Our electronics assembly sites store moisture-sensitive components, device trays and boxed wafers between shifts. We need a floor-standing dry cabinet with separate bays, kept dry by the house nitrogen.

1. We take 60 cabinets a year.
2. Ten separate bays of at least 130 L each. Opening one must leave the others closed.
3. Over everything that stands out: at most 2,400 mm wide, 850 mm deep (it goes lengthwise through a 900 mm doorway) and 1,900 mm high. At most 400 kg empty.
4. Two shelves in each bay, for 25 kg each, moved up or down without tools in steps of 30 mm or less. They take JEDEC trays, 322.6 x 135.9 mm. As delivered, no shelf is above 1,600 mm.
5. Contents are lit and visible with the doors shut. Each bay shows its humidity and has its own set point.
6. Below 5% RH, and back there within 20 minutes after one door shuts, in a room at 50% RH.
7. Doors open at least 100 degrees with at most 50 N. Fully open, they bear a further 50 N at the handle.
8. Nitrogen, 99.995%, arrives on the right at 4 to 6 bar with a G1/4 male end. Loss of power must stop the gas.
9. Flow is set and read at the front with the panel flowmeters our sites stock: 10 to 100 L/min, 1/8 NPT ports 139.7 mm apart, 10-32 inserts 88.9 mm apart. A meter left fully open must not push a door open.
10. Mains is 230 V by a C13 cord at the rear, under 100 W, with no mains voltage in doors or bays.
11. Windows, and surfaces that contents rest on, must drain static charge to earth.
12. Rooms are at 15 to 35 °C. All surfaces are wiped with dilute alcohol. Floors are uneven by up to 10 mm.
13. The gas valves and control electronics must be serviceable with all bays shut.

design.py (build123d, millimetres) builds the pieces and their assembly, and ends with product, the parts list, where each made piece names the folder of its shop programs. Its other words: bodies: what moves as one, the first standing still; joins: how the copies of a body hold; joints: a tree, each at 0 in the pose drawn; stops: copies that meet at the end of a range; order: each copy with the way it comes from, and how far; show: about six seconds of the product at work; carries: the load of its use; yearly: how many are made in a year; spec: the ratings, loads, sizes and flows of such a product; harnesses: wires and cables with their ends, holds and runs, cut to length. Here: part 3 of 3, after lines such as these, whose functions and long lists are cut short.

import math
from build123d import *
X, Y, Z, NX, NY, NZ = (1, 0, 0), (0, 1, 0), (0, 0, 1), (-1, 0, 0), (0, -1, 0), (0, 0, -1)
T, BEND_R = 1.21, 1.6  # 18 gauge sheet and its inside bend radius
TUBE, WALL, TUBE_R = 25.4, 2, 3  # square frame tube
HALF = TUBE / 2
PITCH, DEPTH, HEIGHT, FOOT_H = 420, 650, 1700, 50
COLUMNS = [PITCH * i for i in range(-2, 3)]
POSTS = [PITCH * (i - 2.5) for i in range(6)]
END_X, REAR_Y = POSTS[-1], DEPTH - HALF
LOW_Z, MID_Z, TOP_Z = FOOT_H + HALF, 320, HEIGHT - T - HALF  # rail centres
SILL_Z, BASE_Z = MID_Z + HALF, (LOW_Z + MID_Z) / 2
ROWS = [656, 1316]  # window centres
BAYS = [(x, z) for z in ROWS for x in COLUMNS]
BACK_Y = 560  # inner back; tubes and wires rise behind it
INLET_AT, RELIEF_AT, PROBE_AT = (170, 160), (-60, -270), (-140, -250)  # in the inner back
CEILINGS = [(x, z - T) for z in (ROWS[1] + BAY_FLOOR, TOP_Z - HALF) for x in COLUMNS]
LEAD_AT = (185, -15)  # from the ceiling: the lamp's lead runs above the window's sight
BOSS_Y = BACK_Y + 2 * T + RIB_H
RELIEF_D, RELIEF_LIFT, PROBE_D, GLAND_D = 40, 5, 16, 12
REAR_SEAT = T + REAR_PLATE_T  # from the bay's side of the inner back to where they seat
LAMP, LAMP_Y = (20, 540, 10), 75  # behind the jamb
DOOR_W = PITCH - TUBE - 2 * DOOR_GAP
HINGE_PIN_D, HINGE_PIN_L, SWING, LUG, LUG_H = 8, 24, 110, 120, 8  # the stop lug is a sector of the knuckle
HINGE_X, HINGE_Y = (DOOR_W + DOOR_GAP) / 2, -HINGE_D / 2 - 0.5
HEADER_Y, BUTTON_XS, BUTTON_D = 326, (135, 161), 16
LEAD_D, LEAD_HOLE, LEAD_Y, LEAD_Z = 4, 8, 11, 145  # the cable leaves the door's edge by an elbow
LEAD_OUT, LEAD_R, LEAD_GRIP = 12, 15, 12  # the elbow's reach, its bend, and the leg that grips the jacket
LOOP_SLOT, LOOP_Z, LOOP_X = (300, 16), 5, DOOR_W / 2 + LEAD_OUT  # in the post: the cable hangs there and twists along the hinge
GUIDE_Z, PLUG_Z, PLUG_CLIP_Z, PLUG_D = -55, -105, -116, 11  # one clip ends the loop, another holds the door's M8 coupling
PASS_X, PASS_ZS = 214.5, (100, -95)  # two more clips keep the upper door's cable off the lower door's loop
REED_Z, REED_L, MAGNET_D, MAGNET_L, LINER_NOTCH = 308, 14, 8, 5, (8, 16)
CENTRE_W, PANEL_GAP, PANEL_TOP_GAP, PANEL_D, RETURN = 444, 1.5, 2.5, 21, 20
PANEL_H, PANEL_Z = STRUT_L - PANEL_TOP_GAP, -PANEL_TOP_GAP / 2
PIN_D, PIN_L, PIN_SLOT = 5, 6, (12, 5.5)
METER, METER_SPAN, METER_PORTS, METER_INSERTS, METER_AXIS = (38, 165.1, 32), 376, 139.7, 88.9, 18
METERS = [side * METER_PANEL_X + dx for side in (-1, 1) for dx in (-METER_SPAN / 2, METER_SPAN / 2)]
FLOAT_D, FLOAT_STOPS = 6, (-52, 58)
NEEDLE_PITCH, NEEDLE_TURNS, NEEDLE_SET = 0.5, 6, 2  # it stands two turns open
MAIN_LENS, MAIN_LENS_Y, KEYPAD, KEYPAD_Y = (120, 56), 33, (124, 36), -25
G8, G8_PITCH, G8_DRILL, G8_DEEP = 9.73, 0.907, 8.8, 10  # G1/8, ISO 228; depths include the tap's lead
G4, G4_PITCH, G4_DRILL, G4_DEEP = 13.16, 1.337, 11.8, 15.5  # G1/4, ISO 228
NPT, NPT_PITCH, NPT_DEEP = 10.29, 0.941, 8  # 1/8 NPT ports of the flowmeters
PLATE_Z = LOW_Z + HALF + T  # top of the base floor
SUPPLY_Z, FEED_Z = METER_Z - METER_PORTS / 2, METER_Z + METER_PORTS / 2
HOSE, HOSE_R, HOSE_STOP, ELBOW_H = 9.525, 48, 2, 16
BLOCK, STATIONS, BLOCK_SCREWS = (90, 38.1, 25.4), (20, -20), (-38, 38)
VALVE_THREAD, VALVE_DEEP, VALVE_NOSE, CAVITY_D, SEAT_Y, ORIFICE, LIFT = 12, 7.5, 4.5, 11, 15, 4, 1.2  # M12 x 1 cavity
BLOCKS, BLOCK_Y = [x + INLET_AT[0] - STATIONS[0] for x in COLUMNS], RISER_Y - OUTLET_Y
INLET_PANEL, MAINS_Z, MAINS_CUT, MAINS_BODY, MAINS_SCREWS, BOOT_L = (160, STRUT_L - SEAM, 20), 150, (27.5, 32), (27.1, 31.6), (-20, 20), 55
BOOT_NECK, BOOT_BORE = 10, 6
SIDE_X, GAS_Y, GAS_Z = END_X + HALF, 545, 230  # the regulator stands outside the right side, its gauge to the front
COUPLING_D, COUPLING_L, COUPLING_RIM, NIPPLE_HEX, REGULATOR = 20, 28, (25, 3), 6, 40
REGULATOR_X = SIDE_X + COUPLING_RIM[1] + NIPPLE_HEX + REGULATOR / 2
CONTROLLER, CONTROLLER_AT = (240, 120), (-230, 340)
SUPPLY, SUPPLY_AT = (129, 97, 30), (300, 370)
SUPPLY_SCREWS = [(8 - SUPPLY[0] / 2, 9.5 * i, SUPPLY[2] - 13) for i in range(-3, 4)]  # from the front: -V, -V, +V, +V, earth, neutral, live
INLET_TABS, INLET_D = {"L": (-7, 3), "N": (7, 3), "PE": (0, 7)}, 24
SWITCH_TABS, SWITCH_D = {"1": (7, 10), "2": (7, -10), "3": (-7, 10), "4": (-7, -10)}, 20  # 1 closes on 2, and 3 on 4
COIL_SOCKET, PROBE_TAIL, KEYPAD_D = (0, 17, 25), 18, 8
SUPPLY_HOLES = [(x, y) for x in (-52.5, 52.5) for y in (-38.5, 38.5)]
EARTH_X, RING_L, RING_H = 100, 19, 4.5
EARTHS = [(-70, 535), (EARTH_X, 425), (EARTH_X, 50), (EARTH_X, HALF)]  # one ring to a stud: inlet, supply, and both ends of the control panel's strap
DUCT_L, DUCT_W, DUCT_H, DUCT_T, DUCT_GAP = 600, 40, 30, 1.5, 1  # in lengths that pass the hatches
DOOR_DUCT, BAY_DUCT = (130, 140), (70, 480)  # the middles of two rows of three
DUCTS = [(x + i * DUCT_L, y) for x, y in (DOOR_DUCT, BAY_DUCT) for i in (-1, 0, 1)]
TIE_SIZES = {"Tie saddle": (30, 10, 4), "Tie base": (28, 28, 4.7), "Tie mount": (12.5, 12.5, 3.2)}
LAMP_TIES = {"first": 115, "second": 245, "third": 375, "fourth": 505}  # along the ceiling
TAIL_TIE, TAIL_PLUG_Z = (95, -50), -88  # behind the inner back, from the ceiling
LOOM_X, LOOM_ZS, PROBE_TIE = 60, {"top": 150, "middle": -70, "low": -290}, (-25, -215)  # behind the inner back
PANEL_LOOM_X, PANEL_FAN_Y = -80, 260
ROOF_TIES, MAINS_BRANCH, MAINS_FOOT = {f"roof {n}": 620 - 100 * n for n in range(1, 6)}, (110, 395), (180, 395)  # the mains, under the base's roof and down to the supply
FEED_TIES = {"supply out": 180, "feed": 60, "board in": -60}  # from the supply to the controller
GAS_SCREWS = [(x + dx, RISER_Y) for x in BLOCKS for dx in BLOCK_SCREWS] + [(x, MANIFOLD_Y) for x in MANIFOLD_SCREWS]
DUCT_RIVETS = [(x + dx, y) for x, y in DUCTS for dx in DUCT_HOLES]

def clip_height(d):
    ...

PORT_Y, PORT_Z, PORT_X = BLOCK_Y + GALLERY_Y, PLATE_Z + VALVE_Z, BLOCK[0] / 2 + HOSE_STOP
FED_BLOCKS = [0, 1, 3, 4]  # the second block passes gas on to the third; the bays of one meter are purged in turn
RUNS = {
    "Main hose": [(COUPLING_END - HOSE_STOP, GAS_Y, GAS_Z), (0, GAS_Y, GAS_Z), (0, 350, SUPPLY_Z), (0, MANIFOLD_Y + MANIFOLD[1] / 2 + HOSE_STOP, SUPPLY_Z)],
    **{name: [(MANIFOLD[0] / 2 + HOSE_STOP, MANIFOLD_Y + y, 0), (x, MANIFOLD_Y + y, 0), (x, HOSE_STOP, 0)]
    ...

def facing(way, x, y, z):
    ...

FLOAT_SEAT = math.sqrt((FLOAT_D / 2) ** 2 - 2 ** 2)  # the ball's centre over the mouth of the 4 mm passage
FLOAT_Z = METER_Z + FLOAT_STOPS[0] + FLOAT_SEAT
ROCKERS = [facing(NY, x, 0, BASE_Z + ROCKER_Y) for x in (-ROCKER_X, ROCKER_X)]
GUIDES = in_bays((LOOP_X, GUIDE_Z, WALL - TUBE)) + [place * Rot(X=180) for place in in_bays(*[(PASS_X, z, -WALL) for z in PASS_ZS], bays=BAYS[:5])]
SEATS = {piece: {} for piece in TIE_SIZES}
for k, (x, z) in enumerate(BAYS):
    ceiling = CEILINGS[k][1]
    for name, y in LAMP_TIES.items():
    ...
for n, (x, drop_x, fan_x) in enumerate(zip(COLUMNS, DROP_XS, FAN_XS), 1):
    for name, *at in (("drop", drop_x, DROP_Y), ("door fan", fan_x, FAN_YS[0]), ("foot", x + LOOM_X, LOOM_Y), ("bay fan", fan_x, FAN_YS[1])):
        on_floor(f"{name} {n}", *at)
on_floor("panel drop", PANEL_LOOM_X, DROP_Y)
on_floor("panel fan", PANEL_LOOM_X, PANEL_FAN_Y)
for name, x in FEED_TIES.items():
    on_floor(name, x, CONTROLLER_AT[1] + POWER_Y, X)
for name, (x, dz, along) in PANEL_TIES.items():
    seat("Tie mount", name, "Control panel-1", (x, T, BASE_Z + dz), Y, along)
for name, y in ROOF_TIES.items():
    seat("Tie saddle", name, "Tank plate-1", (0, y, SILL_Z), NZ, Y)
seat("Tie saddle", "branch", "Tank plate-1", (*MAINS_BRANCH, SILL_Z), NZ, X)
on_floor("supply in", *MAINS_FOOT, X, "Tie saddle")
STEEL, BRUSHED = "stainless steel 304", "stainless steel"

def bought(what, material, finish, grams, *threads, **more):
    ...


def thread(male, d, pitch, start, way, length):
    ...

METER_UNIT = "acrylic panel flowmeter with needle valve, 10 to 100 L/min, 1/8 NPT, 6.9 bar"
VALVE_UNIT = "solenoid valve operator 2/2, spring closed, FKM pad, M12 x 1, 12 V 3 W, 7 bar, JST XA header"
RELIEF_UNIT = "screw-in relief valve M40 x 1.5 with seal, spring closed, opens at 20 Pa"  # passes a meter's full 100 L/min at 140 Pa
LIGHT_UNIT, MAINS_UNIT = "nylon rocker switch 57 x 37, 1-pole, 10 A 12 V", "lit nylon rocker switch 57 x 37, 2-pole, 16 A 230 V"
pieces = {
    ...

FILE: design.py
    "Relief disc": bought(RELIEF_UNIT, "PP", "white plastic", 0.4),
    "Humidity probe": bought("humidity sensor probe M16 x 1 with seal, RS-485 on a 4-pin M8 plug, 12 V 0.1 W, 1% RH", STEEL, BRUSHED, 35, thread(True, PROBE_D, 1, (0, 0, 0), NZ, REAR_SEAT)),
    "LED lamp": bought("LED light bar 540 x 20, aluminium with glass front, warm white, self-adhesive, 12 V 3 W, with 4 mm lead", "glass", "#ffe2a8 plastic", 150),
    "Reed switch": bought("flanged reed contact 7.9 x 14 with two-core lead, 0.5 A", "ABS", "grey plastic", 2),
    "Cable elbow": bought("split right-angle strain relief bush, swept, 8 mm hole, 4 mm cable, 1.2 mm panel", "PA6", "black plastic", 1),
    "Slot edging": bought("nylon grommet strip for 2 mm wall, 580 long", "PA6", "black plastic", 2.5, flexible=True),
    "Cable guide": bought("side-entry nylon cable clip for 4 mm, bonding base 10 x 10", "PA6", "black plastic", 0.3),
    "Socket clip": bought("side-entry nylon cable clip for 11 mm, bonding base 10 x 10", "PA6", "black plastic", 0.5),
    "Tie saddle": bought("weld-on cable tie saddle 30 x 10, stainless", STEEL, BRUSHED, 2.3),
    "Tie base": bought("cable tie mount 28 x 28, acrylic adhesive", "PA6", "white plastic", 1.3),
    "Tie mount": bought("cable tie mount 12.5 x 12.5, acrylic adhesive", "PA6", "white plastic", 0.3),
    "Duct": bought(f"slotted wiring duct {DUCT_W} x {DUCT_H}, cut to {DUCT_L - DUCT_GAP}, with two rivet holes", "PVC", "grey plastic", 90),
    "Duct rivet": bought("nylon push rivet for wiring duct, 4 mm hole, grip 2.5 to 3.5", "PA6", "black plastic", 0.2),
    "Duct lid": bought(f"snap-on lid for wiring duct {DUCT_W}, cut to {DUCT_L - DUCT_GAP}", "PVC", "grey plastic", 50),
    "Loom bush": bought("stainless cable eyelet with rounded bore, 16 mm hole", STEEL, BRUSHED, 2),
    "Keypad": bought("piezo keypad 124 x 36, four keys, self-adhesive, JST PH header", "aluminium", "aluminium", 35),
    "Light switch": bought(LIGHT_UNIT, "PA6", "black plastic", 25),
    "Light rocker": bought(LIGHT_UNIT, "PA6", "black plastic", 6),
    "Mains switch": bought(MAINS_UNIT, "PA6", "black plastic", 25),
    "Mains rocker": bought(MAINS_UNIT, "PA6", "#12a038 plastic", 6),
    "Flowmeter": bought(METER_UNIT, "acrylic", "clear", 230, thread(False, 6, 0.5, (0, -METER_PORTS / 2, 22), Z, 10),
                        *[thread(False, NPT, NPT_PITCH, (0, s * METER_PORTS / 2, 0), Z, NPT_DEEP) for s in (-1, 1)],
                        *[thread(False, 4.83, 0.794, (0, s * METER_INSERTS / 2, 0), Z, 10) for s in (-1, 1)]),
    "Meter knob": bought(METER_UNIT, "brass", "black plastic", 18, thread(True, 6, 0.5, (0, 0, 22), Z, 13)),
    "Meter float": bought(METER_UNIT, "stainless steel 316", BRUSHED, 0.9),
    "Meter fitting": bought("push-in fitting 1/8 NPT, 3/8 inch tube, 10 bar", "brass", "nickel", 22, thread(True, NPT, NPT_PITCH, (0, 0, 0), NZ, 6)),
    "Fitting": bought("push-in fitting G1/8 with O-ring, 3/8 inch tube, 10 bar", "brass", "nickel", 22, thread(True, G8, G8_PITCH, (0, 0, 0), NZ, 6)),
    "Elbow": bought("push-in swivel elbow G1/8 with O-ring, 3/8 inch tube, 10 bar", "brass", "nickel", 34, thread(True, G8, G8_PITCH, (0, 0, 0), NZ, 6)),
    "Port plug": bought("hexagon plug G1/8 with O-ring", "brass", "nickel", 11, thread(True, G8, G8_PITCH, (0, 0, 0), NZ, 6)),
    "Main fitting": bought("push-in fitting G1/4 with O-ring, 3/8 inch tube, 10 bar", "brass", "nickel", 24, thread(True, G4, G4_PITCH, (0, 0, 0), NZ, 8)),
    "Nipple": bought("adjustable double nipple G1/4 with O-rings", "stainless steel 316", BRUSHED, 26, *[thread(True, G4, G4_PITCH, (0, 0, s * NIPPLE_HEX / 2), (0, 0, s), 8) for s in (-1, 1)]),
    "Filter regulator": bought("filter regulator G1/4 with gauge, 5 micron, 10 bar in, set to 2 bar, 500 L/min", "aluminium", "aluminium", 220,
                               *[thread(False, G4, G4_PITCH, (0, s * REGULATOR / 2, 0), (0, -s, 0), G4_DEEP) for s in (-1, 1)]),
    "Solenoid": bought(VALVE_UNIT, "brass", "black plastic", 70, thread(True, VALVE_THREAD, 1, (0, 0, 0), NZ, VALVE_NOSE)),
    "Plunger": bought(VALVE_UNIT, "stainless steel 430", BRUSHED, 6),
    **{name: bought(f"polyurethane hose {HOSE} mm, 10 bar, about {length:.0f} long", "TPU", "#3c78c8 plastic", round(length / 21), flexible=True, tube=HOSE)
       for name, run in RUNS.items() for length in [round(sum(map(math.dist, run, run[1:])), -1)]},
    "Inlet boot": bought("insulating boot for a fused C14 inlet", "TPE", "black rubber", 9),
    "Switch boot": bought("insulating boot 52 x 33 for a rocker", "TPE", "black rubber", 14),
    **{name: bought("nylon cable tie 3.6 x 250", "PA6", "black plastic", 1, flexible=True) for name in ("Switch cable tie", "Inlet cable tie")},
    "Mains inlet": bought("IEC appliance inlet C14, 10 A, with 2 A slow fuse, screwed, 6.3 mm tabs", "PA6", "black plastic", 17),
    "Power supply": bought("enclosed power supply 12 V 100 W, 8.5 A, 129 x 97 x 30, with terminal cover", "aluminium", "aluminium", 340, *[thread(False, 3, 0.5, (x, y, 0), Z, 2) for x, y in SUPPLY_HOLES]),
    "Earth lock washer": bought("toothed lock washer DIN 6798 A 4.3", STEEL, BRUSHED, 0.2),
    "Earth terminal": bought("crimp ring terminal M4, 0.5-1.5 mm2", "copper", "tin", 1),
}


# Joins and order of assembly
def each(name, first, last=None):
    """Copies first to last; with one number, all from 1."""
    return [f"{name}-{i}" for i in (range(first, last + 1) if last else range(1, first + 1))]


def share(name, k, count=1):
    """The copies that belong to the k-th bay, block or panel, counted from 0."""
    return each(name, k * count + 1, (k + 1) * count)


def put(copies, way=None, travel=40, **more):
    return {"put": [copies] if isinstance(copies, str) else copies, **({"from": way, "travel": travel} if way else {}), **more}


joins = []


def join(kind, copies, *others):
    joins.extend([copy, other, kind] for copy in ([copies] if isinstance(copies, str) else copies) for other in others)


def carried(piece, host):
    """The tie points of one kind on a copy, or on all copies of a piece."""
    return [f"{piece}-{n}" for n, (on, _) in enumerate(SEATS[piece].values(), 1) if on.startswith(host)]


def display_steps(k, panel, lens_copy):
    foam = lens_copy.replace("lens", "lens seal")
    join("press", share("Display standoff", k, 2), panel)
    join("glue", foam, panel, lens_copy)
    return [put(share("Display standoff", k, 2), NY), put(foam, NY), put(lens_copy, NY), put(share("Display board", k), Y), put(share("Display screw", k, 2), Y)]


# The body is TIG welded: tubes all round, skins and uprights in stitches; the bays are welded at their tabs and tacked between,
# and their seams are closed with neutral cleanroom sealant, so the jamb stays flat
FRONT_POSTS = ["Left post-1", *each("Mullion", 4), "Right post-1"]
LEVELS = [("Front foot rail-1", "Rear foot rail-1"), ("Sill rail-1", "Rail-2"), ("Rail-1", "Rail-3")]
ENDS = [("Left post-1", "Rear post-1"), ("Right post-1", "Rear post-2")]
for level, (front, rear) in enumerate(LEVELS):
    left, *inner, right = share("Cross tube", level, 6)
    join("weld", front, "Left post-1", "Right post-1")
    join("weld", rear, *each("Rear post", 2))
    join("weld", inner, front, rear)
    join("weld", left, *ENDS[0])
    join("weld", right, *ENDS[1])
for k in range(2):
    join("weld", share("Foot bush", k, 3), LEVELS[0][k])
    join("weld", share("Strut", k, 2), "Base floor-1", f"Cross tube-{9 + k}")
    for nut, tube in zip(share("Cover nut", k, 12), [ENDS[k][1]] * 6 + ["Rear stile-1"] * 4 + ["Inlet panel-1"] * 2):
        join("crimp", nut, tube)
    for level, skin in enumerate([("Base skin-1", "Inlet skin-1")[k], f"Side skin-{k + 1}"]):
        join("weld", skin, ENDS[k][0], share("Cross tube", level, 6)[-k])
join("weld", each("Mullion", 4), "Sill rail-1", "Rail-1")
join("weld", each("Loom bush", 8) + each("Panel pin", 6), "Sill rail-1")
join("weld", "Loom bush-9", "Right post-1")
join("weld", "Rear stile-1", "Rail-2", "Rail-3")
join("weld", "Base floor-1", *each("Cross tube", 6))
join("weld", "Jamb-1", *FRONT_POSTS)  # 430 to 304, with 309L filler
join("weld", "Tank plate-1", *each("Cross tube", 7, 12))
join("weld", "Tank plate-2", *each("Cross tube", 13, 18))
join("weld", each("Partition", 6), *each("Tank plate", 2))
join("weld", each("Tank plate", 2) + each("Partition", 6) + each("Deck", 5), "Jamb-1", "Inner back-1")
for k in range(5):
    join("weld", share("Deck", k), *each("Partition", k + 1, k + 2))
join("weld", "Top skin-1", "Rail-1", "Rail-3")
join("weld", "Inlet panel-1", "Rear foot rail-1")
join("weld", "Inlet coupling-1", "Inlet skin-1")
join("press", each("Floor nut", 14) + each("Controller standoff", 6) + each("Earth stud", 3), "Base floor-1")
join("press", "Earth stud-4", "Control panel-1")
for piece, seats in SEATS.items():
    for n, (host, _) in enumerate(seats.values(), 1):
        join("weld" if piece == "Tie saddle" else "glue", f"{piece}-{n}", host)  # a saddle is tacked at each foot, while the sheet lies on the bench
for k in range(len(DUCTS)):
    join("snap", share("Duct rivet", k, 2), "Base floor-1")
    join("snap", share("Duct lid", k), *share("Duct", k))
join("snap", ["Light switch-1", "Mains switch-1"], "Control panel-1")
join("glue", "Keypad-1", "Control panel-1")
for name in ("Switch", "Inlet"):
    join("press", f"{name} boot-1", f"Mains {name.lower()}-1")
    join("clamp", f"{name} cable tie-1", f"{name} boot-1")
HOSE_ENDS = {"Inner supply hose-1": (3, 1), "Outer supply hose-1": (1, 2), "Inner supply hose-2": (5, 3), "Outer supply hose-2": (7, 4),
             **{f"Feed hose {zone}-1": (2 * k + 2, 15 + FED_BLOCKS[k]) for k, zone in enumerate("ABCD")}}
for name, (at_meter, at_block) in HOSE_ENDS.items():
    join("press", name, f"Meter fitting-{at_meter}", f"Fitting-{at_block}")
join("press", "Link hose-1", "Fitting-17", "Fitting-20")
join("press", "Main hose-1", *each("Main fitting", 2))

bodies, joints, stops, door_steps, panel_steps, block_steps = {"cabinet": []}, [], [], [], [], []


def moving(name, copies, kind, at, axis, travel, ends=(), start=0, **more):
    """A body on its own joint; ends are the pairs of copies that meet at given joint values."""
    bodies[name] = copies
    joints.append({"name": name, "type": kind, "on": "cabinet", "moves": name, "at": at, "axis": axis, "range": [start, start + travel], **more})
    stops.extend({"joint": name, "at": value, "between": pair} for value, pair in ends)


DOOR_PARTS = {"Hinge socket half": 2, "Hinge bar": 2, "Liner standoff": 4, "Door stud": 1, "Door screw": 3, "Edge screw": 4, "Edge nut": 4, "Glazing gasket": 1, "Pane": 1, "Pane cushion": 1,
              "Magnetic door seal": 1, "Pull": 1, "Pull screw": 2, "Piezo button": 2, "Button nut": 2, "Reed switch": 1, "Cable elbow": 1, "Tie mount": 4,
              "Door lens": 1, "Door lens seal": 1, "Display standoff": 2, "Display board": 1, "Display screw": 2}
for k, (x, z) in enumerate(BAYS):
    (row, column), n = divmod(k, 5), k + 1
    leaf, inner, branch = (f"{('Lower', 'Upper')[row]} {name}-{column + 1}" for name in ("door", "liner", "branch hose"))
    own = {name: share(name, k, count) for name, count in DOOR_PARTS.items()}
    uprights, pivot = share("Upright", k, 4), (x + HINGE_X, HINGE_Y, z)
    for side in range(2):
        join("weld", uprights[2 * side:2 * side + 2], f"Partition-{column + side + 1}")
    for level in (2 * k, 2 * k + 1):
        join("weld", share("Shelf rib", level), *share("Shelf", level))
        join("rests", share("Shelf", level), *share("Shelf clip", level, 4))
        for hook, post in zip(share("Shelf clip", level, 4), uprights):
            join("rests", hook, post)  # hooked through a slot
    join("weld", f"Plenum cover-{n}", f"Inlet boss-{n}", "Inner back-1")
    join("weld", f"Rear plate-{n}", "Inner back-1")
    join("press", branch, f"Elbow-{n}", f"Fitting-{5 + 2 * column + row}")
    join("glue", f"LED lamp-{n}", f"Partition-{column + 2}")
    join("glue", f"Reed magnet-{n}", FRONT_POSTS[column])
    join("weld", share("Hinge pin half", k, 2), FRONT_POSTS[column + 1])  # tacked with the bare door shimmed in place
    join("weld", own["Hinge socket half"] + own["Hinge bar"], leaf)
    for half, bar in zip(own["Hinge socket half"], own["Hinge bar"]):
        join("weld", half, bar)
    join("snap", own["Cable elbow"], leaf)
    join("snap", f"Slot edging-{n}", FRONT_POSTS[column + 1])
    join("glue", [f"Cable guide-{n}", f"Cable guide-{11 + 2 * column + row}", f"Socket clip-{n}"], FRONT_POSTS[column + 1])  # two-part acrylic
    join("glue", own["Reed switch"], leaf)
    join("press", own["Liner standoff"] + own["Edge nut"], inner)
    join("glue", own["Pane cushion"] + own["Magnetic door seal"], inner)
    join("glue", own["Pane cushion"], *own["Pane"])
    door_steps += [
        {"group": f"liner {n}", "steps": [put(inner), put(own["Liner standoff"], Y), put(own["Edge nut"][:2], X, 10), put(own["Edge nut"][2:], NX, 10),
                                          put(own["Pane cushion"], NY), put(own["Magnetic door seal"], Y)]},
        {"group": f"door {n}", "steps": [
            put(leaf), put(own["Hinge bar"], Y), put(own["Hinge socket half"], X), put(own["Tie mount"], Y),
            *display_steps(k, leaf, f"Door lens-{n}"), put(own["Cable elbow"], X), put(own["Reed switch"], NX),
            put(own["Glazing gasket"] + own["Pull"] + own["Piezo button"], NY), put(own["Pull screw"] + own["Button nut"] + own["Pane"], Y),
            put(f"@liner {n}", Y), put(own["Door stud"] + own["Door screw"], NY), put(own["Edge screw"][:2], NX), put(own["Edge screw"][2:], X)]},
        put(f"@door {n}", turn={"at": pivot, "axis": Z, "angle": 90}, path=[(0, 0, HINGE_PIN_L + 2), (0, -100, 0)])]
    moving(f"door {n}", [leaf, inner, *sum(own.values(), [])], "hinge", pivot, Z, SWING,
           [(0, [f"Magnetic door seal-{n}", "Jamb-1"]), (SWING, [f"Hinge socket half-{2 * n}", f"Hinge pin half-{2 * n}"])],
           holds_by=[f"Magnetic door seal-{n}", "Jamb-1"], lifts_off=True)  # only when open and unplugged
    moving(f"valve {n}", [f"Plunger-{n}"], "slide", (BLOCKS[column] + STATIONS[row], BLOCK_Y, PORT_Z), NY, LIFT,
           [(0, [f"Plunger-{n}", f"Valve block-{column + 1}"]), (LIFT, [f"Plunger-{n}", f"Solenoid-{n}"])])  # the operator's own spring shuts it
    moving(f"relief {n}", [f"Relief disc-{n}"], "slide", (x + RELIEF_AT[0], BACK_Y + 12, z + RELIEF_AT[1]), Y, RELIEF_LIFT,
           [(value, [f"Relief disc-{n}", f"Relief valve-{n}"]) for value in (0, RELIEF_LIFT)], holds_by="load")

FLOAT_RISE = FLOAT_STOPS[1] - FLOAT_STOPS[0] - 2 * FLOAT_SEAT
for n, x in enumerate(METERS, 1):
    needle, shut = [f"Meter knob-{n}", f"Flowmeter-{n}"], -360 * NEEDLE_SET
    moving(f"needle {n}", needle[:1], "screw", (x, -METER[2], SUPPLY_Z), NY, 360 * NEEDLE_TURNS, [(shut, needle)], shut, pitch=NEEDLE_PITCH, holds_by=needle)
    moving(f"float {n}", [f"Meter float-{n}"], "slide", (x, -METER_AXIS, FLOAT_Z), Z, FLOAT_RISE,
           [(value, [f"Meter float-{n}", f"Flowmeter-{n}"]) for value in (0, FLOAT_RISE)], holds_by="load")
for name, place in zip(("Light", "Mains"), ROCKERS):
    moving(f"{name.lower()} switch", [f"{name} rocker-1"], "hinge", tuple(place.position), X, 14, holds_by=[f"{name} rocker-1", f"{name} switch-1"])

EARTH_STACK = ("Earth terminal", "Earth lock washer", "Earth nut")
for k, panel in enumerate(["Meter panel-1", "Meter panel-2", "Control panel-1"]):
    join("press", share("Panel nut", k, 2), panel)
    steps = [put(panel), put(share("Panel nut", k, 2), path=[(0, 0, 10), (0, 40, 0)])]
    if k < 2:
        join("press", share("Guard nut", k, 4), panel)
        steps += [put(share("Guard nut", k, 4), Y)]
        steps += [put([f"{name}-{n}" for name in ("Flowmeter", "Meter knob", "Meter float")], NY) for n in (2 * k + 1, 2 * k + 2)]
        steps += [put(share("Meter screw", k, 4) + share("Meter fitting", k, 4), Y)]
    else:
        steps += [put(carried("Tie mount", panel), Y), *display_steps(10, panel, "Main lens-1"), put("Keypad-1", NY), *[put([f"{name} switch-1", f"{name} rocker-1"], NY) for name in ("Light", "Mains")]]
        steps += [put("Switch boot-1", Y), put("Switch cable tie-1", in_place="tied"), put("Earth stud-4", NZ), *[put(f"{name}-4", Z, 20) for name in EARTH_STACK]]
    panel_steps += [{"group": f"panel {k + 1}", "steps": steps},
                    put(f"@panel {k + 1}", turn={"at": (0, 17, MID_Z - HALF - PANEL_TOP_GAP), "axis": X, "angle": -5.5}, path=[(0, 0, -PIN_L), (0, -100, 0)])]

for k, end in enumerate(["Port plug-1", "Fitting-20", *each("Port plug", 2, 4)]):
    block_steps += [{"group": f"block {k + 1}", "steps": [put(share("Valve block", k)), put(f"Fitting-{15 + k}", NX), put(end, X), put(share("Fitting", 2 + k, 2), Z),
                                                          *[put([f"Solenoid-{n}", f"Plunger-{n}"], NY) for n in (k + 1, k + 6)]]},
                    put(f"@block {k + 1}", path=[(0, 0, 20), (0, -120, 0), (math.copysign(PITCH, BLOCKS[k]) - BLOCKS[k], 0, 0), (0, 0, 60), (0, 320, 0)])]

LEFT_CLIPS = [name for i, name in enumerate(each("Shelf clip", 80)) if i % 4 < 2]
wall_steps = []
for k in range(6):
    right_face, left_face = ([name for bay in (column, column + 5) if 0 <= column < 5 for name in share("Upright", 2 * bay + side, 2)] for column, side in ((k, 0), (k - 1, 1)))
    wall_steps += [{"group": f"wall {k + 1}", "steps": [put(share("Partition", k)), *[put(names, way) for names, way in ((right_face, X), (left_face, NX)) if names]]},
                   put(f"@wall {k + 1}", Y, DEPTH)]


def by_hatch(name):
    return [put(f"{name}-{n}", path=[(0, 0, 70), (0, CONTROLLER_AT[1] - y, 0), (math.copysign(POSTS[4], x) - x, 0, 0), (0, DEPTH, 0)]) for n, (x, y) in enumerate(DUCTS, 1)]


order = [
    {"group": "sill", "steps": [put("Sill rail-1"), put(each("Loom bush", 4), Z), put(each("Loom bush", 5, 8) + each("Panel pin", 6), NZ)]},
    put("Left post-1"), put("Front foot rail-1", X), put("@sill", X),
    {"group": "right post", "steps": [put("Right post-1"), put("Loom bush-9", NX)]}, put("@right post", X),
    put(each("Cross tube", 6), Y), put("Rear foot rail-1", Y), put(each("Rear post", 2), Y), put(each("Foot bush", 6), NZ),
    {"group": "floor", "steps": [put("Base floor-1"), put(carried("Tie saddle", "Base floor"), Z), put(each("Floor nut", 14) + each("Controller standoff", 6) + each("Earth stud", 3), NZ)]},
    put("@floor", Z, HEIGHT),
    put(each("Strut", 4), Z), put("Rail-2", Z, HEIGHT), put(each("Cross tube", 7, 12), Z, HEIGHT),
    put("Inlet panel-1", Y), put(each("Mullion", 4), Z), put("Rail-1", Z),
    {"group": "tank", "steps": [put("Tank plate-1"), put(carried("Tie saddle", "Tank plate"), NZ), put("Jamb-1", NY), *wall_steps, put(each("Deck", 5), Y, DEPTH), put("Tank plate-2", Z),
                                put("Inner back-1", Y), put(each("Plenum cover", 10), Y), put(each("Inlet boss", 10) + each("Rear plate", 10), Y)]}, put("@tank", Z, HEIGHT),
    put(each("Cross tube", 13, 18), Z), put("Rear stile-1", Y), put("Rail-3", Z),
    {"group": "inlet", "steps": [put("Inlet skin-1"), put("Inlet coupling-1", X)]}, put("@inlet", X),
    put(["Side skin-1", "Base skin-1"], NX), put("Side skin-2", X), put("Top skin-1", Z), put(each("Hinge pin half", 20), NY),
    *[step for n in range(1, 7) for step in ({"group": f"foot {n}", "steps": [put(f"Levelling foot-{n}"), put(f"Foot nut-{n}", Z, 50)]}, put(f"@foot {n}", NZ))],
    put(each("Relief valve", 10) + each("Relief disc", 10) + each("Humidity probe", 10), Y, 120),
    put(each("Elbow", 10) + each("Lamp gland", 10) + each("Cover nut", 24), Y, 120),
    put(each("Gland nut", 10), path=[(0, -20, 0), (-60, 0, -100), (0, -DEPTH, 0)]),
    put(carried("Tie base", "Deck") + carried("Tie base", "Tank plate"), path=[(-60, 0, -100), (0, -DEPTH, 0)]),
    put(carried("Tie base", "Inner back"), path=[(-15, 30, 0), (0, 120, 0)]), put(carried("Tie base", "Base floor"), path=[(0, 20, 70), (-100, 0, 0), (0, -DEPTH, 0)]),
    put(each("LED lamp", 10), path=[(-60, 0, 0), (0, -120, 0)]), put(each("Reed magnet", 10), path=[(30, 0, 0), (0, -40, 0)]),
    *[put(names, path=[(0, dy, 30), (-50, 0, 0), (0, -40, 0)]) for names, dy in ((each("Socket clip", 10), -3.4), (each("Cable guide", 10), -6), (each("Cable guide", 11, 20), 6))],
    put(each("Slot edging", 10), path=[(-30, 0, 0), (0, -40, 0)]),
    {"group": "manifold", "steps": [put("Supply manifold-1"), put(each("Fitting", 1, 2), NX), put(each("Fitting", 3, 4), X), put("Main fitting-2", Y)]},
    put("@manifold", path=[(0, 0, 30), (PITCH, 0, 0), (0, DEPTH, 0)]), *block_steps,
    *[put(f"Block screw-{n}", path=[(0, 0, 70), (0, -50, 0), (math.copysign(PITCH, x) - x, 0, 0), (0, DEPTH, 0)]) for n, (x, _) in enumerate(GAS_SCREWS, 1)],
    {"group": "supply", "steps": [put("Supply plate-1"), put("Power supply-1", Z), put(each("Supply screw", 4), NZ)]},
    put("@supply", path=[(0, 0, 70), (100, 0, 0), (0, DEPTH, 0)]), put(each("Plate screw", 2), path=[(0, 0, 70), (50, 0, 0), (0, DEPTH, 0)]),
    put("Controller board-1", path=[(0, 0, 70), (-PITCH / 2, 0, 0), (0, DEPTH, 0)]), put(each("Controller screw", 6), Z, 20),

    put("Main fitting-1", path=[(-150, 0, 0), (0, 200, 0)]), put("Nipple-1", X), put("Filter regulator-1", X),
    put("Mains inlet-1", Y), put(each("Inlet screw", 2), Y), put(each("Inlet nut", 2), NY),
    *by_hatch("Duct"), put(each("Duct rivet", len(DUCT_RIVETS)), Z, DUCT_H),
    *panel_steps[4:], *[put(each(name, 3), Z, 20) for name in EARTH_STACK],  # the base is wired from both sides, before the meter panels close its front
    put("Inlet boot-1", in_place="threaded"), put("Inlet cable tie-1", in_place="tied"), *by_hatch("Duct lid"),
    *panel_steps[:4], put(each("Panel spacer", 6), NZ, 30), put(each("Panel screw", 6), NZ),
    put(["Main hose-1", "Link hose-1", *HOSE_ENDS, *each("Lower branch hose", 5), *each("Upper branch hose", 5)], in_place="threaded"),
    *[put(names, path=[(0, 0, 5), (way * 60, 0, 0), (0, -BACK_Y, 0)]) for names, way in ((LEFT_CLIPS, 1), ([c for c in each("Shelf clip", 80) if c not in LEFT_CLIPS], -1))],
    *[step for n in range(1, 21) for step in ({"group": f"shelf {n}", "steps": [put(f"Shelf-{n}"), put(f"Shelf rib-{n}", NZ)]},
                                              put(f"@shelf {n}", path=[(0, 0, 15), (0, -BACK_Y, 0)]))], *door_steps,
    *[step for k in range(2) for step in ({"group": f"cover {k + 1}", "steps": [put(share("Rear cover", k)), put(share("Cover grip", k, 2), Y), put(share("Grip screw", k, 4), NY)]},
                                          put(f"@cover {k + 1}", Y))],
    put(each("Base hatch", 2), Y), put(each("Cover screw", 24), Y),
    put(each("Meter guard", 4), NY, 100), put(each("Guard screw", 8), NY),
]


# Wiring. In a run, a number is the free length to the next hold or end
BUS_CABLE, DOOR_CABLE = "2x2x0.14 twisted pair cable", "2x2x0.14 twisted pair robot cable"  # PUR, with moulded M8 ends: one pair for 12 V, one for RS-485
M8_PINS = (("1", "brown"), ("3", "blue"), ("4", "black"), ("2", "white"))  # IEC 61076-2-104: plus, minus, A, B
PH_PINS = [(str(pin), colour) for pin, (_, colour) in enumerate(M8_PINS, 1)]
BUS, PROBE_BUS = ("GND", "BUS_A", "BUS_B"), ("GND", "PROBE_BUS_A", "PROBE_BUS_B")
MAINS_A, BOARD_A, LOAD_A, DISPLAY_A, PROBE_A, DATA_A, KEY_A = 0.8, 6, 0.25, 0.07, 0.01, 0.03, 0.001  # a load is one coil or one lamp
LIVE, NEUTRAL, EARTH = "0.75 mm2 brown", "0.75 mm2 blue", "1.5 mm2 green-yellow"
LANES, LANE_Z = (4.5, -4.5, -9, 0, 9), PLATE_Z + 9  # side by side in a duct, so that no column's bundle crosses another
LANE_CORNER = 7  # what a bend saves on a sharp corner
LOOP_L = 180  # from a door's elbow to its clip in the post
LOOMS_IN, PANEL_IN = "Duct rivet-1", "Earth terminal-1"  # the steps after which the base is wired
KEYED = "numbered marker sleeves"
harnesses = []


def harness(name, after, ends, holds, runs, **conductors):
    harnesses.append({"name": name, "after": after, "ends": ends, "holds": holds, "runs": runs, **conductors})


def end(on, by, at, out, **more):
    return {"on": on, "by": by, "at": at, "out": out, **more}


def controller(number, **more):
    return {"board": "Controller board-1", "ref": f"J{number}", **more}


def display(n, number, **more):
    return {"board": f"Display board-{n}", "ref": f"J{number}", **more}


def earth(n, **more):
    x, y = EARTHS[n - 1]
    return end(f"Earth stud-{n}", "ring M4", (x + RING_L, y, PLATE_Z + RING_H / 2), X, drawn=f"Earth terminal-{n}", **more)


def tabs(on, place, depth, places):
    """Insulated push-on receptacles on the back of a panel part."""
    pins = {pin: (place * Pos(x, y, -depth - 1)).position for pin, (x, y) in places.items()}
    return end(on, "spade 6.3", sum(pins.values(), Vector()) / len(pins), -Plane(place).z_dir, pins=pins)


def supply(by, **screws):
    pins = {pin: Vector(*SUPPLY_AT, PLATE_Z + T) + SUPPLY_SCREWS[i] for pin, i in screws.items()}
    return end("Power supply-1", by, sum(pins.values(), Vector()) / len(pins), NX, row=Z, pins=pins)


def ties(d, *names, **more):
    """Cable ties round a bundle d across, at the tie points of these names."""
    return {name: {"tie": f"{piece}-{n}", "at": place.origin + place.z_dir * (TIE_SIZES[piece][2] + d / 2), "along": place.x_dir, **more}
            for piece, seats in SEATS.items() for n, (name, (_, place)) in enumerate(seats.items(), 1) if name in names}


def straight(*names):
    """Tie points in a row, with the bundle drawn straight between them."""
    places = [ties(0, name)[name]["at"] for name in names]
    return [names[0], *[item for a, b, name in zip(places, places[1:], names[1:]) for item in (round((b - a).length), name)]]


def clipped(n, **more):
    return {"by": f"Cable guide-{n}", "at": (GUIDES[n - 1] * Pos(Z=clip_height(LEAD_D))).position, "along": NZ, **more}


def bus_cable(start, to, nets, amps, kind=BUS_CABLE, pins=M8_PINS):
    cores = [[net, str(i), pin, colour, amps if i < 3 else DATA_A] for i, (net, (pin, colour)) in enumerate(zip(nets, pins), 1)]
    return {"kind": kind, "d": LEAD_D, "from": start, "to": to, "cores": cores}


def covered(cover, *via):
    return {"via": list(via), "cover": cover}


def through_duct(k, start, fan, y):
    """Column k's bundle enters a row of ducts by one slot, follows its lane, and leaves by the slot in front of its sockets."""
    a, b = (ties(0, name)[name]["at"] for name in (start, fan))
    lane = y + math.copysign(1, b.Y - a.Y) * LANES[k]
    duct = min(DUCTS, key=lambda at: math.dist(at, ((a.X + b.X) / 2, y)))
    length = round(abs(b.X - a.X) + abs(b.Y - a.Y)) - 2 * LANE_CORNER
    return {"via": [start, length, (a.X, lane, LANE_Z), (b.X, lane, LANE_Z), fan], "in": f"Duct-{DUCTS.index(duct) + 1}"}


def door_plug(n, out, **more):
    x, z = BAYS[n - 1]
    return end(f"Socket clip-{n}", "M8 4", (x + LOOP_X, TUBE - WALL - clip_height(PLUG_D), z + PLUG_Z), out, **more)


def door_wiring(n, at):
    """Both are laid on the bench, before the liner goes on; the lead is coupled in front of the slot, with the door half open, and pressed into its clips."""
    bench, hung = f"Button nut-{2 * n}", f"@door {n}"
    bend = [at + (LOOP_X - LEAD_R, LEAD_Y, LEAD_Z - LEAD_R) + Vector(0, 0, LEAD_R).rotate(Axis.Y, angle) for angle in (0, 30, 60, 90)]
    harness(f"Door lead {n}", bench,
            {"display": display(n, 1), "plug": door_plug(n, Z, mates=f"Post loom {(n - 1) % 5 + 1}.door {n}", after=hung)},
            {**ties(LEAD_D, f"head {n}", f"stile {n}"), "clip": clipped(n, after=hung),
             "elbow": {"by": f"Cable elbow-{n}", "at": bend[-1] - (0, 0, LEAD_GRIP - 1), "along": NZ}},
            [["display", 48, f"head {n}", 148, at + (171, 7, 302), at + (175, 7, 289), at + (175, 7, 200), f"stile {n}"],
             [f"stile {n}", 80, at + (177, 10, 156), *bend, "elbow", LOOP_L, at + (216, 17, 30), "clip", 20, "plug"]],
            cables=[bus_cable("display", "plug", ("VIN", *BUS), DISPLAY_A, DOOR_CABLE)])
    harness(f"Door keys {n}", bench,  # the return is looped through the buttons' solder lugs, so each crimp takes one wire
            {"display": display(n, 2, fitted_in_place=True), "reed": end(f"Reed switch-{n}", "lead", at + (REED_L - DOOR_W / 2, LEAD_Y, REED_Z), X, row=Z, pitch=1.5),
             **{f"key {i}": end(f"Piezo button-{2 * n - 2 + i}", "solder", at + (x, 13, HEADER_Y + 1.4), Z, row=X, pitch=5) for i, x in enumerate(BUTTON_XS, 1)}},
            {**ties(2, f"left {n}", f"right {n}"), "fork": {"at": at + (120, 11, 342), "along": X}},
            [["reed", 85, *straight(f"left {n}", f"right {n}"), 105, at + (100, 13, 300), at + (108, 14, 330), "fork"], ["display", 25, "fork", 25, "key 1"], ["fork", 50, "key 2"]],
            wires=[[net, a, b, f"AWG26 {colour}", KEY_A] for net, a, b, colour in (
                ("KEY1", "display.1", "key 1.1", "yellow"), ("KEY2", "display.2", "key 2.1", "orange"), ("KEY4", "display.4", "reed.1", "white"),
                ("GND", "display.5", "key 2.2", "black"), ("GND", "key 2.2", "key 1.2", "black"), ("GND", "key 1.2", "reed.2", "black"))])


def lamp_plug(n, out, **more):
    x, ceiling = CEILINGS[n - 1]
    return end("Inner back-1", "JST SM 2", (x + TAIL_TIE[0], BACK_Y + T + TIE_SIZES["Tie base"][2] + LEAD_D / 2, ceiling + TAIL_PLUG_Z), out, row=X, **more)


def lamp_wiring(n, at):
    """The lamp's own lead leaves the bay by a gas-tight gland; its contacts are pushed into the housing afterwards."""
    lamp, gland = at + ((PITCH - T - LAMP[2]) / 2, LAMP_Y, LAMP[1] / 2), Vector(at.X + LEAD_AT[0], BACK_Y + T + 7, CEILINGS[n - 1][1] + LEAD_AT[1])
    overhead = [f"{name} {n}" for name in LAMP_TIES]
    harness(f"Lamp lead {n}", f"LED lamp-{n}",
            {"lamp": end(f"LED lamp-{n}", "lead", lamp, Z), "plug": lamp_plug(n, Z, mates=f"Bay loom {(n - 1) % 5 + 1}.lamp {n}", fitted_in_place=True)},
            {**ties(LEAD_D, *overhead, f"tail {n}"), "gland": {"by": f"Lamp gland-{n}", "at": gland, "along": Y}},
            [["lamp", round(gland.Z - lamp.Z) + 38, *straight(*overhead), 66, "gland", 148, gland + (-25, 40, 0), gland + (-65, 38, 0), f"tail {n}", 25, "plug"]],
            cables=[{"kind": "2x0.2 white cable", "d": LEAD_D, "from": "lamp", "to": "plug", "cores": [[f"LAMP{socket_number(n)}", "1", "1", "red", LOAD_A], ["GND", "2", "2", "black", LOAD_A]]}])


def socket_number(n):
    """The controller's sockets go by columns, lower bay first."""
    row, column = divmod(n - 1, 5)
    return 2 * column + row + 1


def post_loom(k):
    """Two cables, fed down the hollow post by their small plugs; their slack lets each socket be drawn out of its slot."""
    low, high, x = k + 1, k + 6, POSTS[k + 1]
    holds = {**ties(9.6, f"drop {low}"), **ties(8, f"door fan {low}"), "above": clipped(11 + 2 * k), "below": clipped(12 + 2 * k), "pair": {"at": (x + 3, HALF, 420), "along": NZ}}
    if x < END_X:  # a mullion opens into the base through the sill, the corner post through its side
        inside, drop, holds["bush"] = [126], 275, {"at": (x, HALF, MID_Z - TUBE), "along": NZ}
    else:
        inside, drop, holds["bush"] = [255, (x + 6, HALF, BASE_Z + PANEL_Z)], 150, {"at": (x - TUBE, HALF, BASE_Z + PANEL_Z), "along": NX}
    ends, cables = {}, []
    runs = [[f"door {high}", 437, "above", PASS_ZS[0] - PASS_ZS[1], "below", 142, "pair", *inside, "bush"], [f"door {low}", 104, "pair"],
            covered("spiral", "bush", drop, f"drop {low}"), through_duct(k, f"drop {low}", f"door fan {low}", DOOR_DUCT[1])]
    for n in (low, high):
        i = socket_number(n)
        ends |= {f"board {n}": controller(2 * i + 2, keyed=KEYED), f"door {n}": door_plug(n, NZ, mates=f"Door lead {n}.plug")}
        runs.append([f"door fan {low}", 90, f"board {n}"])
        cables.append(bus_cable(f"board {n}", f"door {n}", (f"DOOR{i}>VIN", *BUS), DISPLAY_A))
    harness(f"Post loom {low}", LOOMS_IN, ends, holds, runs, cables=cables)


def bay_loom(k):
    """Probes, lamps and valves of one column."""
    low, high, x = k + 1, k + 6, COLUMNS[k] + LOOM_X
    coil_y, coil_z = BLOCK_Y - COIL_SOCKET[2], PORT_Z + COIL_SOCKET[1]
    holds = {**ties(3.5, f"top {high}", f"middle {high}"), **ties(6, f"low {high}", f"top {low}", f"middle {low}"), **ties(9, f"low {low}", f"foot {low}", f"bay fan {low}"),
             "coils": {"at": (x + 45, coil_y, coil_z + 20), "along": X}}
    ends, cables, wires = {}, [], []
    runs = [covered("ties", *straight(*[f"{name} {n}" for n in (high, low) for name in LOOM_ZS])),
            covered("spiral", f"low {low}", 315, (x, BACK_Y + 12, MID_Z), (x, BACK_Y + 2, 150), f"foot {low}"), covered("sleeve", "coils", 75, f"foot {low}"),
            through_duct(k, f"foot {low}", f"bay fan {low}", BAY_DUCT[1])]
    for n, z, station in zip((low, high), ROWS, STATIONS):
        i, at, plug = socket_number(n), Vector(COLUMNS[k], 0, z), f"board {n}"
        ends |= {plug: controller(2 * i + 3, keyed=KEYED), f"probe {n}": end(f"Humidity probe-{n}", "M8 4", at + (PROBE_AT[0], BACK_Y + PROBE_TAIL, PROBE_AT[1]), Y),
                 f"valve {n}": end(f"Solenoid-{n}", "JST XA 2", (BLOCKS[k] + station, coil_y, coil_z), Z, row=X, keyed=KEYED),
                 f"lamp {n}": lamp_plug(n, NZ, mates=f"Lamp lead {n}.plug")}
        holds |= ties(LEAD_D, f"spur {n}")
        runs += [covered("sleeve", f"lamp {n}", round(CEILINGS[n - 1][1] + TAIL_PLUG_Z - z - LOOM_ZS["top"]), f"top {n}"), [f"probe {n}", 150, f"spur {n}", 130, f"low {n}"],
                 covered("sleeve", f"valve {n}", 58 + station, "coils"), [f"bay fan {low}", 90, plug]]
        cables.append(bus_cable(plug, f"probe {n}", (f"BAY{i}", *PROBE_BUS), PROBE_A))
        wires += [[net, f"{plug}.{pin}", to, f"AWG24 {colour}", LOAD_A] for pin, (net, to, colour) in enumerate((
            (f"BAY{i}", f"valve {n}.1", "orange"), (f"VALVE{i}", f"valve {n}.2", "violet"), ("GND", f"lamp {n}.2", "black"), (f"LAMP{i}", f"lamp {n}.1", "red")), 5)]
    harness(f"Bay loom {low}", LOOMS_IN, ends, holds, runs, cables=cables, wires=wires)


for n, (x, z) in enumerate(BAYS, 1):
    door_wiring(n, Vector(x, 0, z))
    lamp_wiring(n, Vector(x, 0, z))
for k in range(5):
    post_loom(k)
    bay_loom(k)

# Mains runs sleeved under the base's roof, away from the 12 V on its floor; the incoming earth goes straight to a stud of its own
MAINS_PLACE = facing(Y, 0, DEPTH, MAINS_Z)
harness("Mains", PANEL_IN,
        {"inlet": tabs("Mains inlet-1", MAINS_PLACE, INLET_D, INLET_TABS), "switch": {**tabs("Mains switch-1", ROCKERS[1], SWITCH_D, SWITCH_TABS), "after": "Mains switch-1"},
         "supply": supply("ring M4", PE=4, N=5, L=6), "earth": earth(1), "bond": earth(2)},
        {**ties(6.2, *ROOF_TIES, "branch", "supply in"),
         **{f"{name.lower()} boot": {"by": f"{name} boot-1", "at": (place * Pos(Z=-BOOT_L - BOOT_NECK / 2)).position, "along": Y, "after": f"{name} boot-1"}
            for name, place in (("Inlet", MAINS_PLACE), ("Switch", ROCKERS[1]))}},
        [["inlet", 25, "inlet boot", 125, "earth"], ["switch", 28, "switch boot"], ["bond", 75, "supply in", 57, "supply"],
         covered("sleeve", "inlet boot", 215, (0, 560, 230), *straight(*ROOF_TIES), 290, (20, 90, 260), (90, 130, 200), "switch boot"),
         covered("sleeve", "roof 3", 150, "branch", 295, "supply in")],
        wires=[["L", "inlet.L", "switch.1", LIVE, MAINS_A], ["N", "inlet.N", "switch.3", NEUTRAL, MAINS_A],
               ["L_ON", "switch.2", "supply.L", LIVE, MAINS_A], ["N_ON", "switch.4", "supply.N", NEUTRAL, MAINS_A],
               ["PE", "inlet.PE", "earth.1", EARTH], ["PE", "bond.1", "supply.PE", EARTH]])
harness("Supply feed", LOOMS_IN, {"supply": supply("fork M4", minus=1, plus=2), "board": controller(1)}, ties(6, *FEED_TIES),
        [covered("twisted", "supply", 57, *straight(*FEED_TIES), 52, "board")],
        wires=[["VIN", "supply.plus", "board.1", "1.5 mm2 red", BOARD_A], ["GND", "supply.minus", "board.2", "1.5 mm2 black", BOARD_A]])

# The control panel is wired on the bench; loops in its loom, its strap and the mains let it come forward with all connected
harness("Panel strap", PANEL_IN, {"floor": earth(3), "panel": earth(4, after="Earth terminal-4")}, {},
        [["floor", 200, (155, 50, 120), (150, 32, 150), (150, 14, 115), "panel"]], wires=[["PE", "floor.1", "panel.1", EARTH]])
harness("Panel loom", PANEL_IN,
        {"display": display(11, 1, after="Mains switch-1"), "bus": controller(3, keyed=KEYED), "lamps": controller(2),
         "switch": {**tabs("Light switch-1", ROCKERS[0], SWITCH_D, {pin: SWITCH_TABS[pin] for pin in "12"}), "after": "Mains switch-1"}},
        {**ties(LEAD_D, "bus right", "bus left", after="Mains switch-1"), **ties(7, "panel", after="Mains switch-1"), **ties(7, "panel drop", "panel fan")},
        [["display", 85, (114, 7, 198), *straight("bus right", "bus left"), 85, "panel"], ["switch", 120, (-125, 50, 200), (-112, 20, 200), "panel"],
         covered("spiral", "panel", 280, (-105, 35, 285), (-90, 62, 230), (-82, 58, 120), "panel drop", 175, (PANEL_LOOM_X, DOOR_DUCT[1], PLATE_Z + 20), "panel fan"),
         ["panel fan", 90, "bus"], ["panel fan", 95, "lamps"]],
        cables=[bus_cable("bus", "display", ("PANEL>VIN", *BUS), DISPLAY_A, pins=PH_PINS)],
        wires=[["LIGHT", "lamps.2", "switch.1", "0.75 mm2 red", 10 * LOAD_A], ["LAMPS", "lamps.1", "switch.2", "0.75 mm2 orange", 10 * LOAD_A]])
harness("Keypad lead", "Keypad-1", {"keypad": end("Keypad-1", "JST PH 5", (0, KEYPAD_D, BASE_Z + KEYPAD_Y), Y, row=X), "display": display(11, 2)}, ties(2.6, "keys"),
        [["keypad", 70, "keys", 130, (105, 16, 175), (114, 16, 220), "display"]],
        wires=[[net, f"keypad.{pin}", f"display.{pin}", f"AWG26 {colour}", KEY_A]
               for pin, (net, colour) in enumerate((("KEY1", "yellow"), ("KEY2", "orange"), ("KEY3", "violet"), ("KEY4", "white"), ("GND", "black")), 1)])

PURGE = {"valve 7": LIFT, "valve 4": LIFT, "float 2": 70, "float 3": 70, "relief 7": 2, "relief 4": 2}
product = {
    "name": "Ten-bay nitrogen dry cabinet", "yearly": 60,
    "pieces": pieces, "bodies": bodies, "joins": joins, "joints": joints, "stops": stops, "harnesses": harnesses, "order": order,
    "show": [{"move": {"mains switch": 14, "light switch": 14}, "seconds": 0.3}, {"light": True, "seconds": 0.6},
             {"move": {"door 7": 105, "door 4": 80}, "seconds": 1.6}, {"move": {"door 7": 0, "door 4": 0}, "seconds": 1.4},
             {"move": PURGE, "seconds": 0.9}, {"move": {"needle 2": -360, "float 2": 30}, "seconds": 0.8}, {"move": dict.fromkeys(PURGE, 0), "seconds": 0.6}],
    "carries": [{"on": [f"Shelf-{n}"], "newtons": 250} for n in (5, 16)],  # all twenty shelves have this rating
    "spec": {
        "size": [2174, 743, HEIGHT], "grams": 359000, "volts": 230, "watts": 80, "bar": 6, "range_c": [15, 35], "meets": ["N2"],
        "wetted": ["Inlet coupling-1", "Supply manifold-1", *each("Valve block", 5), *each("Inlet boss", 10), *each("Rear plate", 10), *each("Plenum cover", 10), "Inner back-1", "Jamb-1",
                   *each("Tank plate", 2), *each("Partition", 6), *each("Deck", 5), *each("Upright", 40), *each("Shelf clip", 80), *each("Shelf", 20), *each("Shelf rib", 20),
                   *each("Lower liner", 5), *each("Upper liner", 5), *each("Pane", 10), *each("Pane cushion", 10)],  # bought parts are left out
        "mates": [["Filter regulator-1", "G1/4", [REGULATOR_X + REGULATOR / 2, GAS_Y, GAS_Z], X], ["Flowmeter-1", "1/8 NPT", [METERS[0], 0, SUPPLY_Z], Y]],
        "loads": [{"in": "Inlet coupling-1", "bar": 6}, {"in": "Supply manifold-1", "bar": 6}, {"in": "Valve block-1", "bar": 6}, {"joint": "door 1", "newtons": 50}],
        "flows": [{"of": "nitrogen", "bar": 2, "in": [REGULATOR_X + REGULATOR / 2 - 3, GAS_Y, GAS_Z], "out": [x + INLET_AT[0], BOSS_Y + 2, z + INLET_AT[1]],
                   "open": {**passing, f"valve {n}": LIFT}, "shut": {**passing, f"valve {n}": 0}, "bore": 0.5}
                  for n, meter in ((1, 1), (8, 2)) for x, z in [BAYS[n - 1]]
                  for passing in [{f"float {meter}": 60, f"needle {meter}": 360 * (NEEDLE_TURNS - NEEDLE_SET)}]],
    },
}
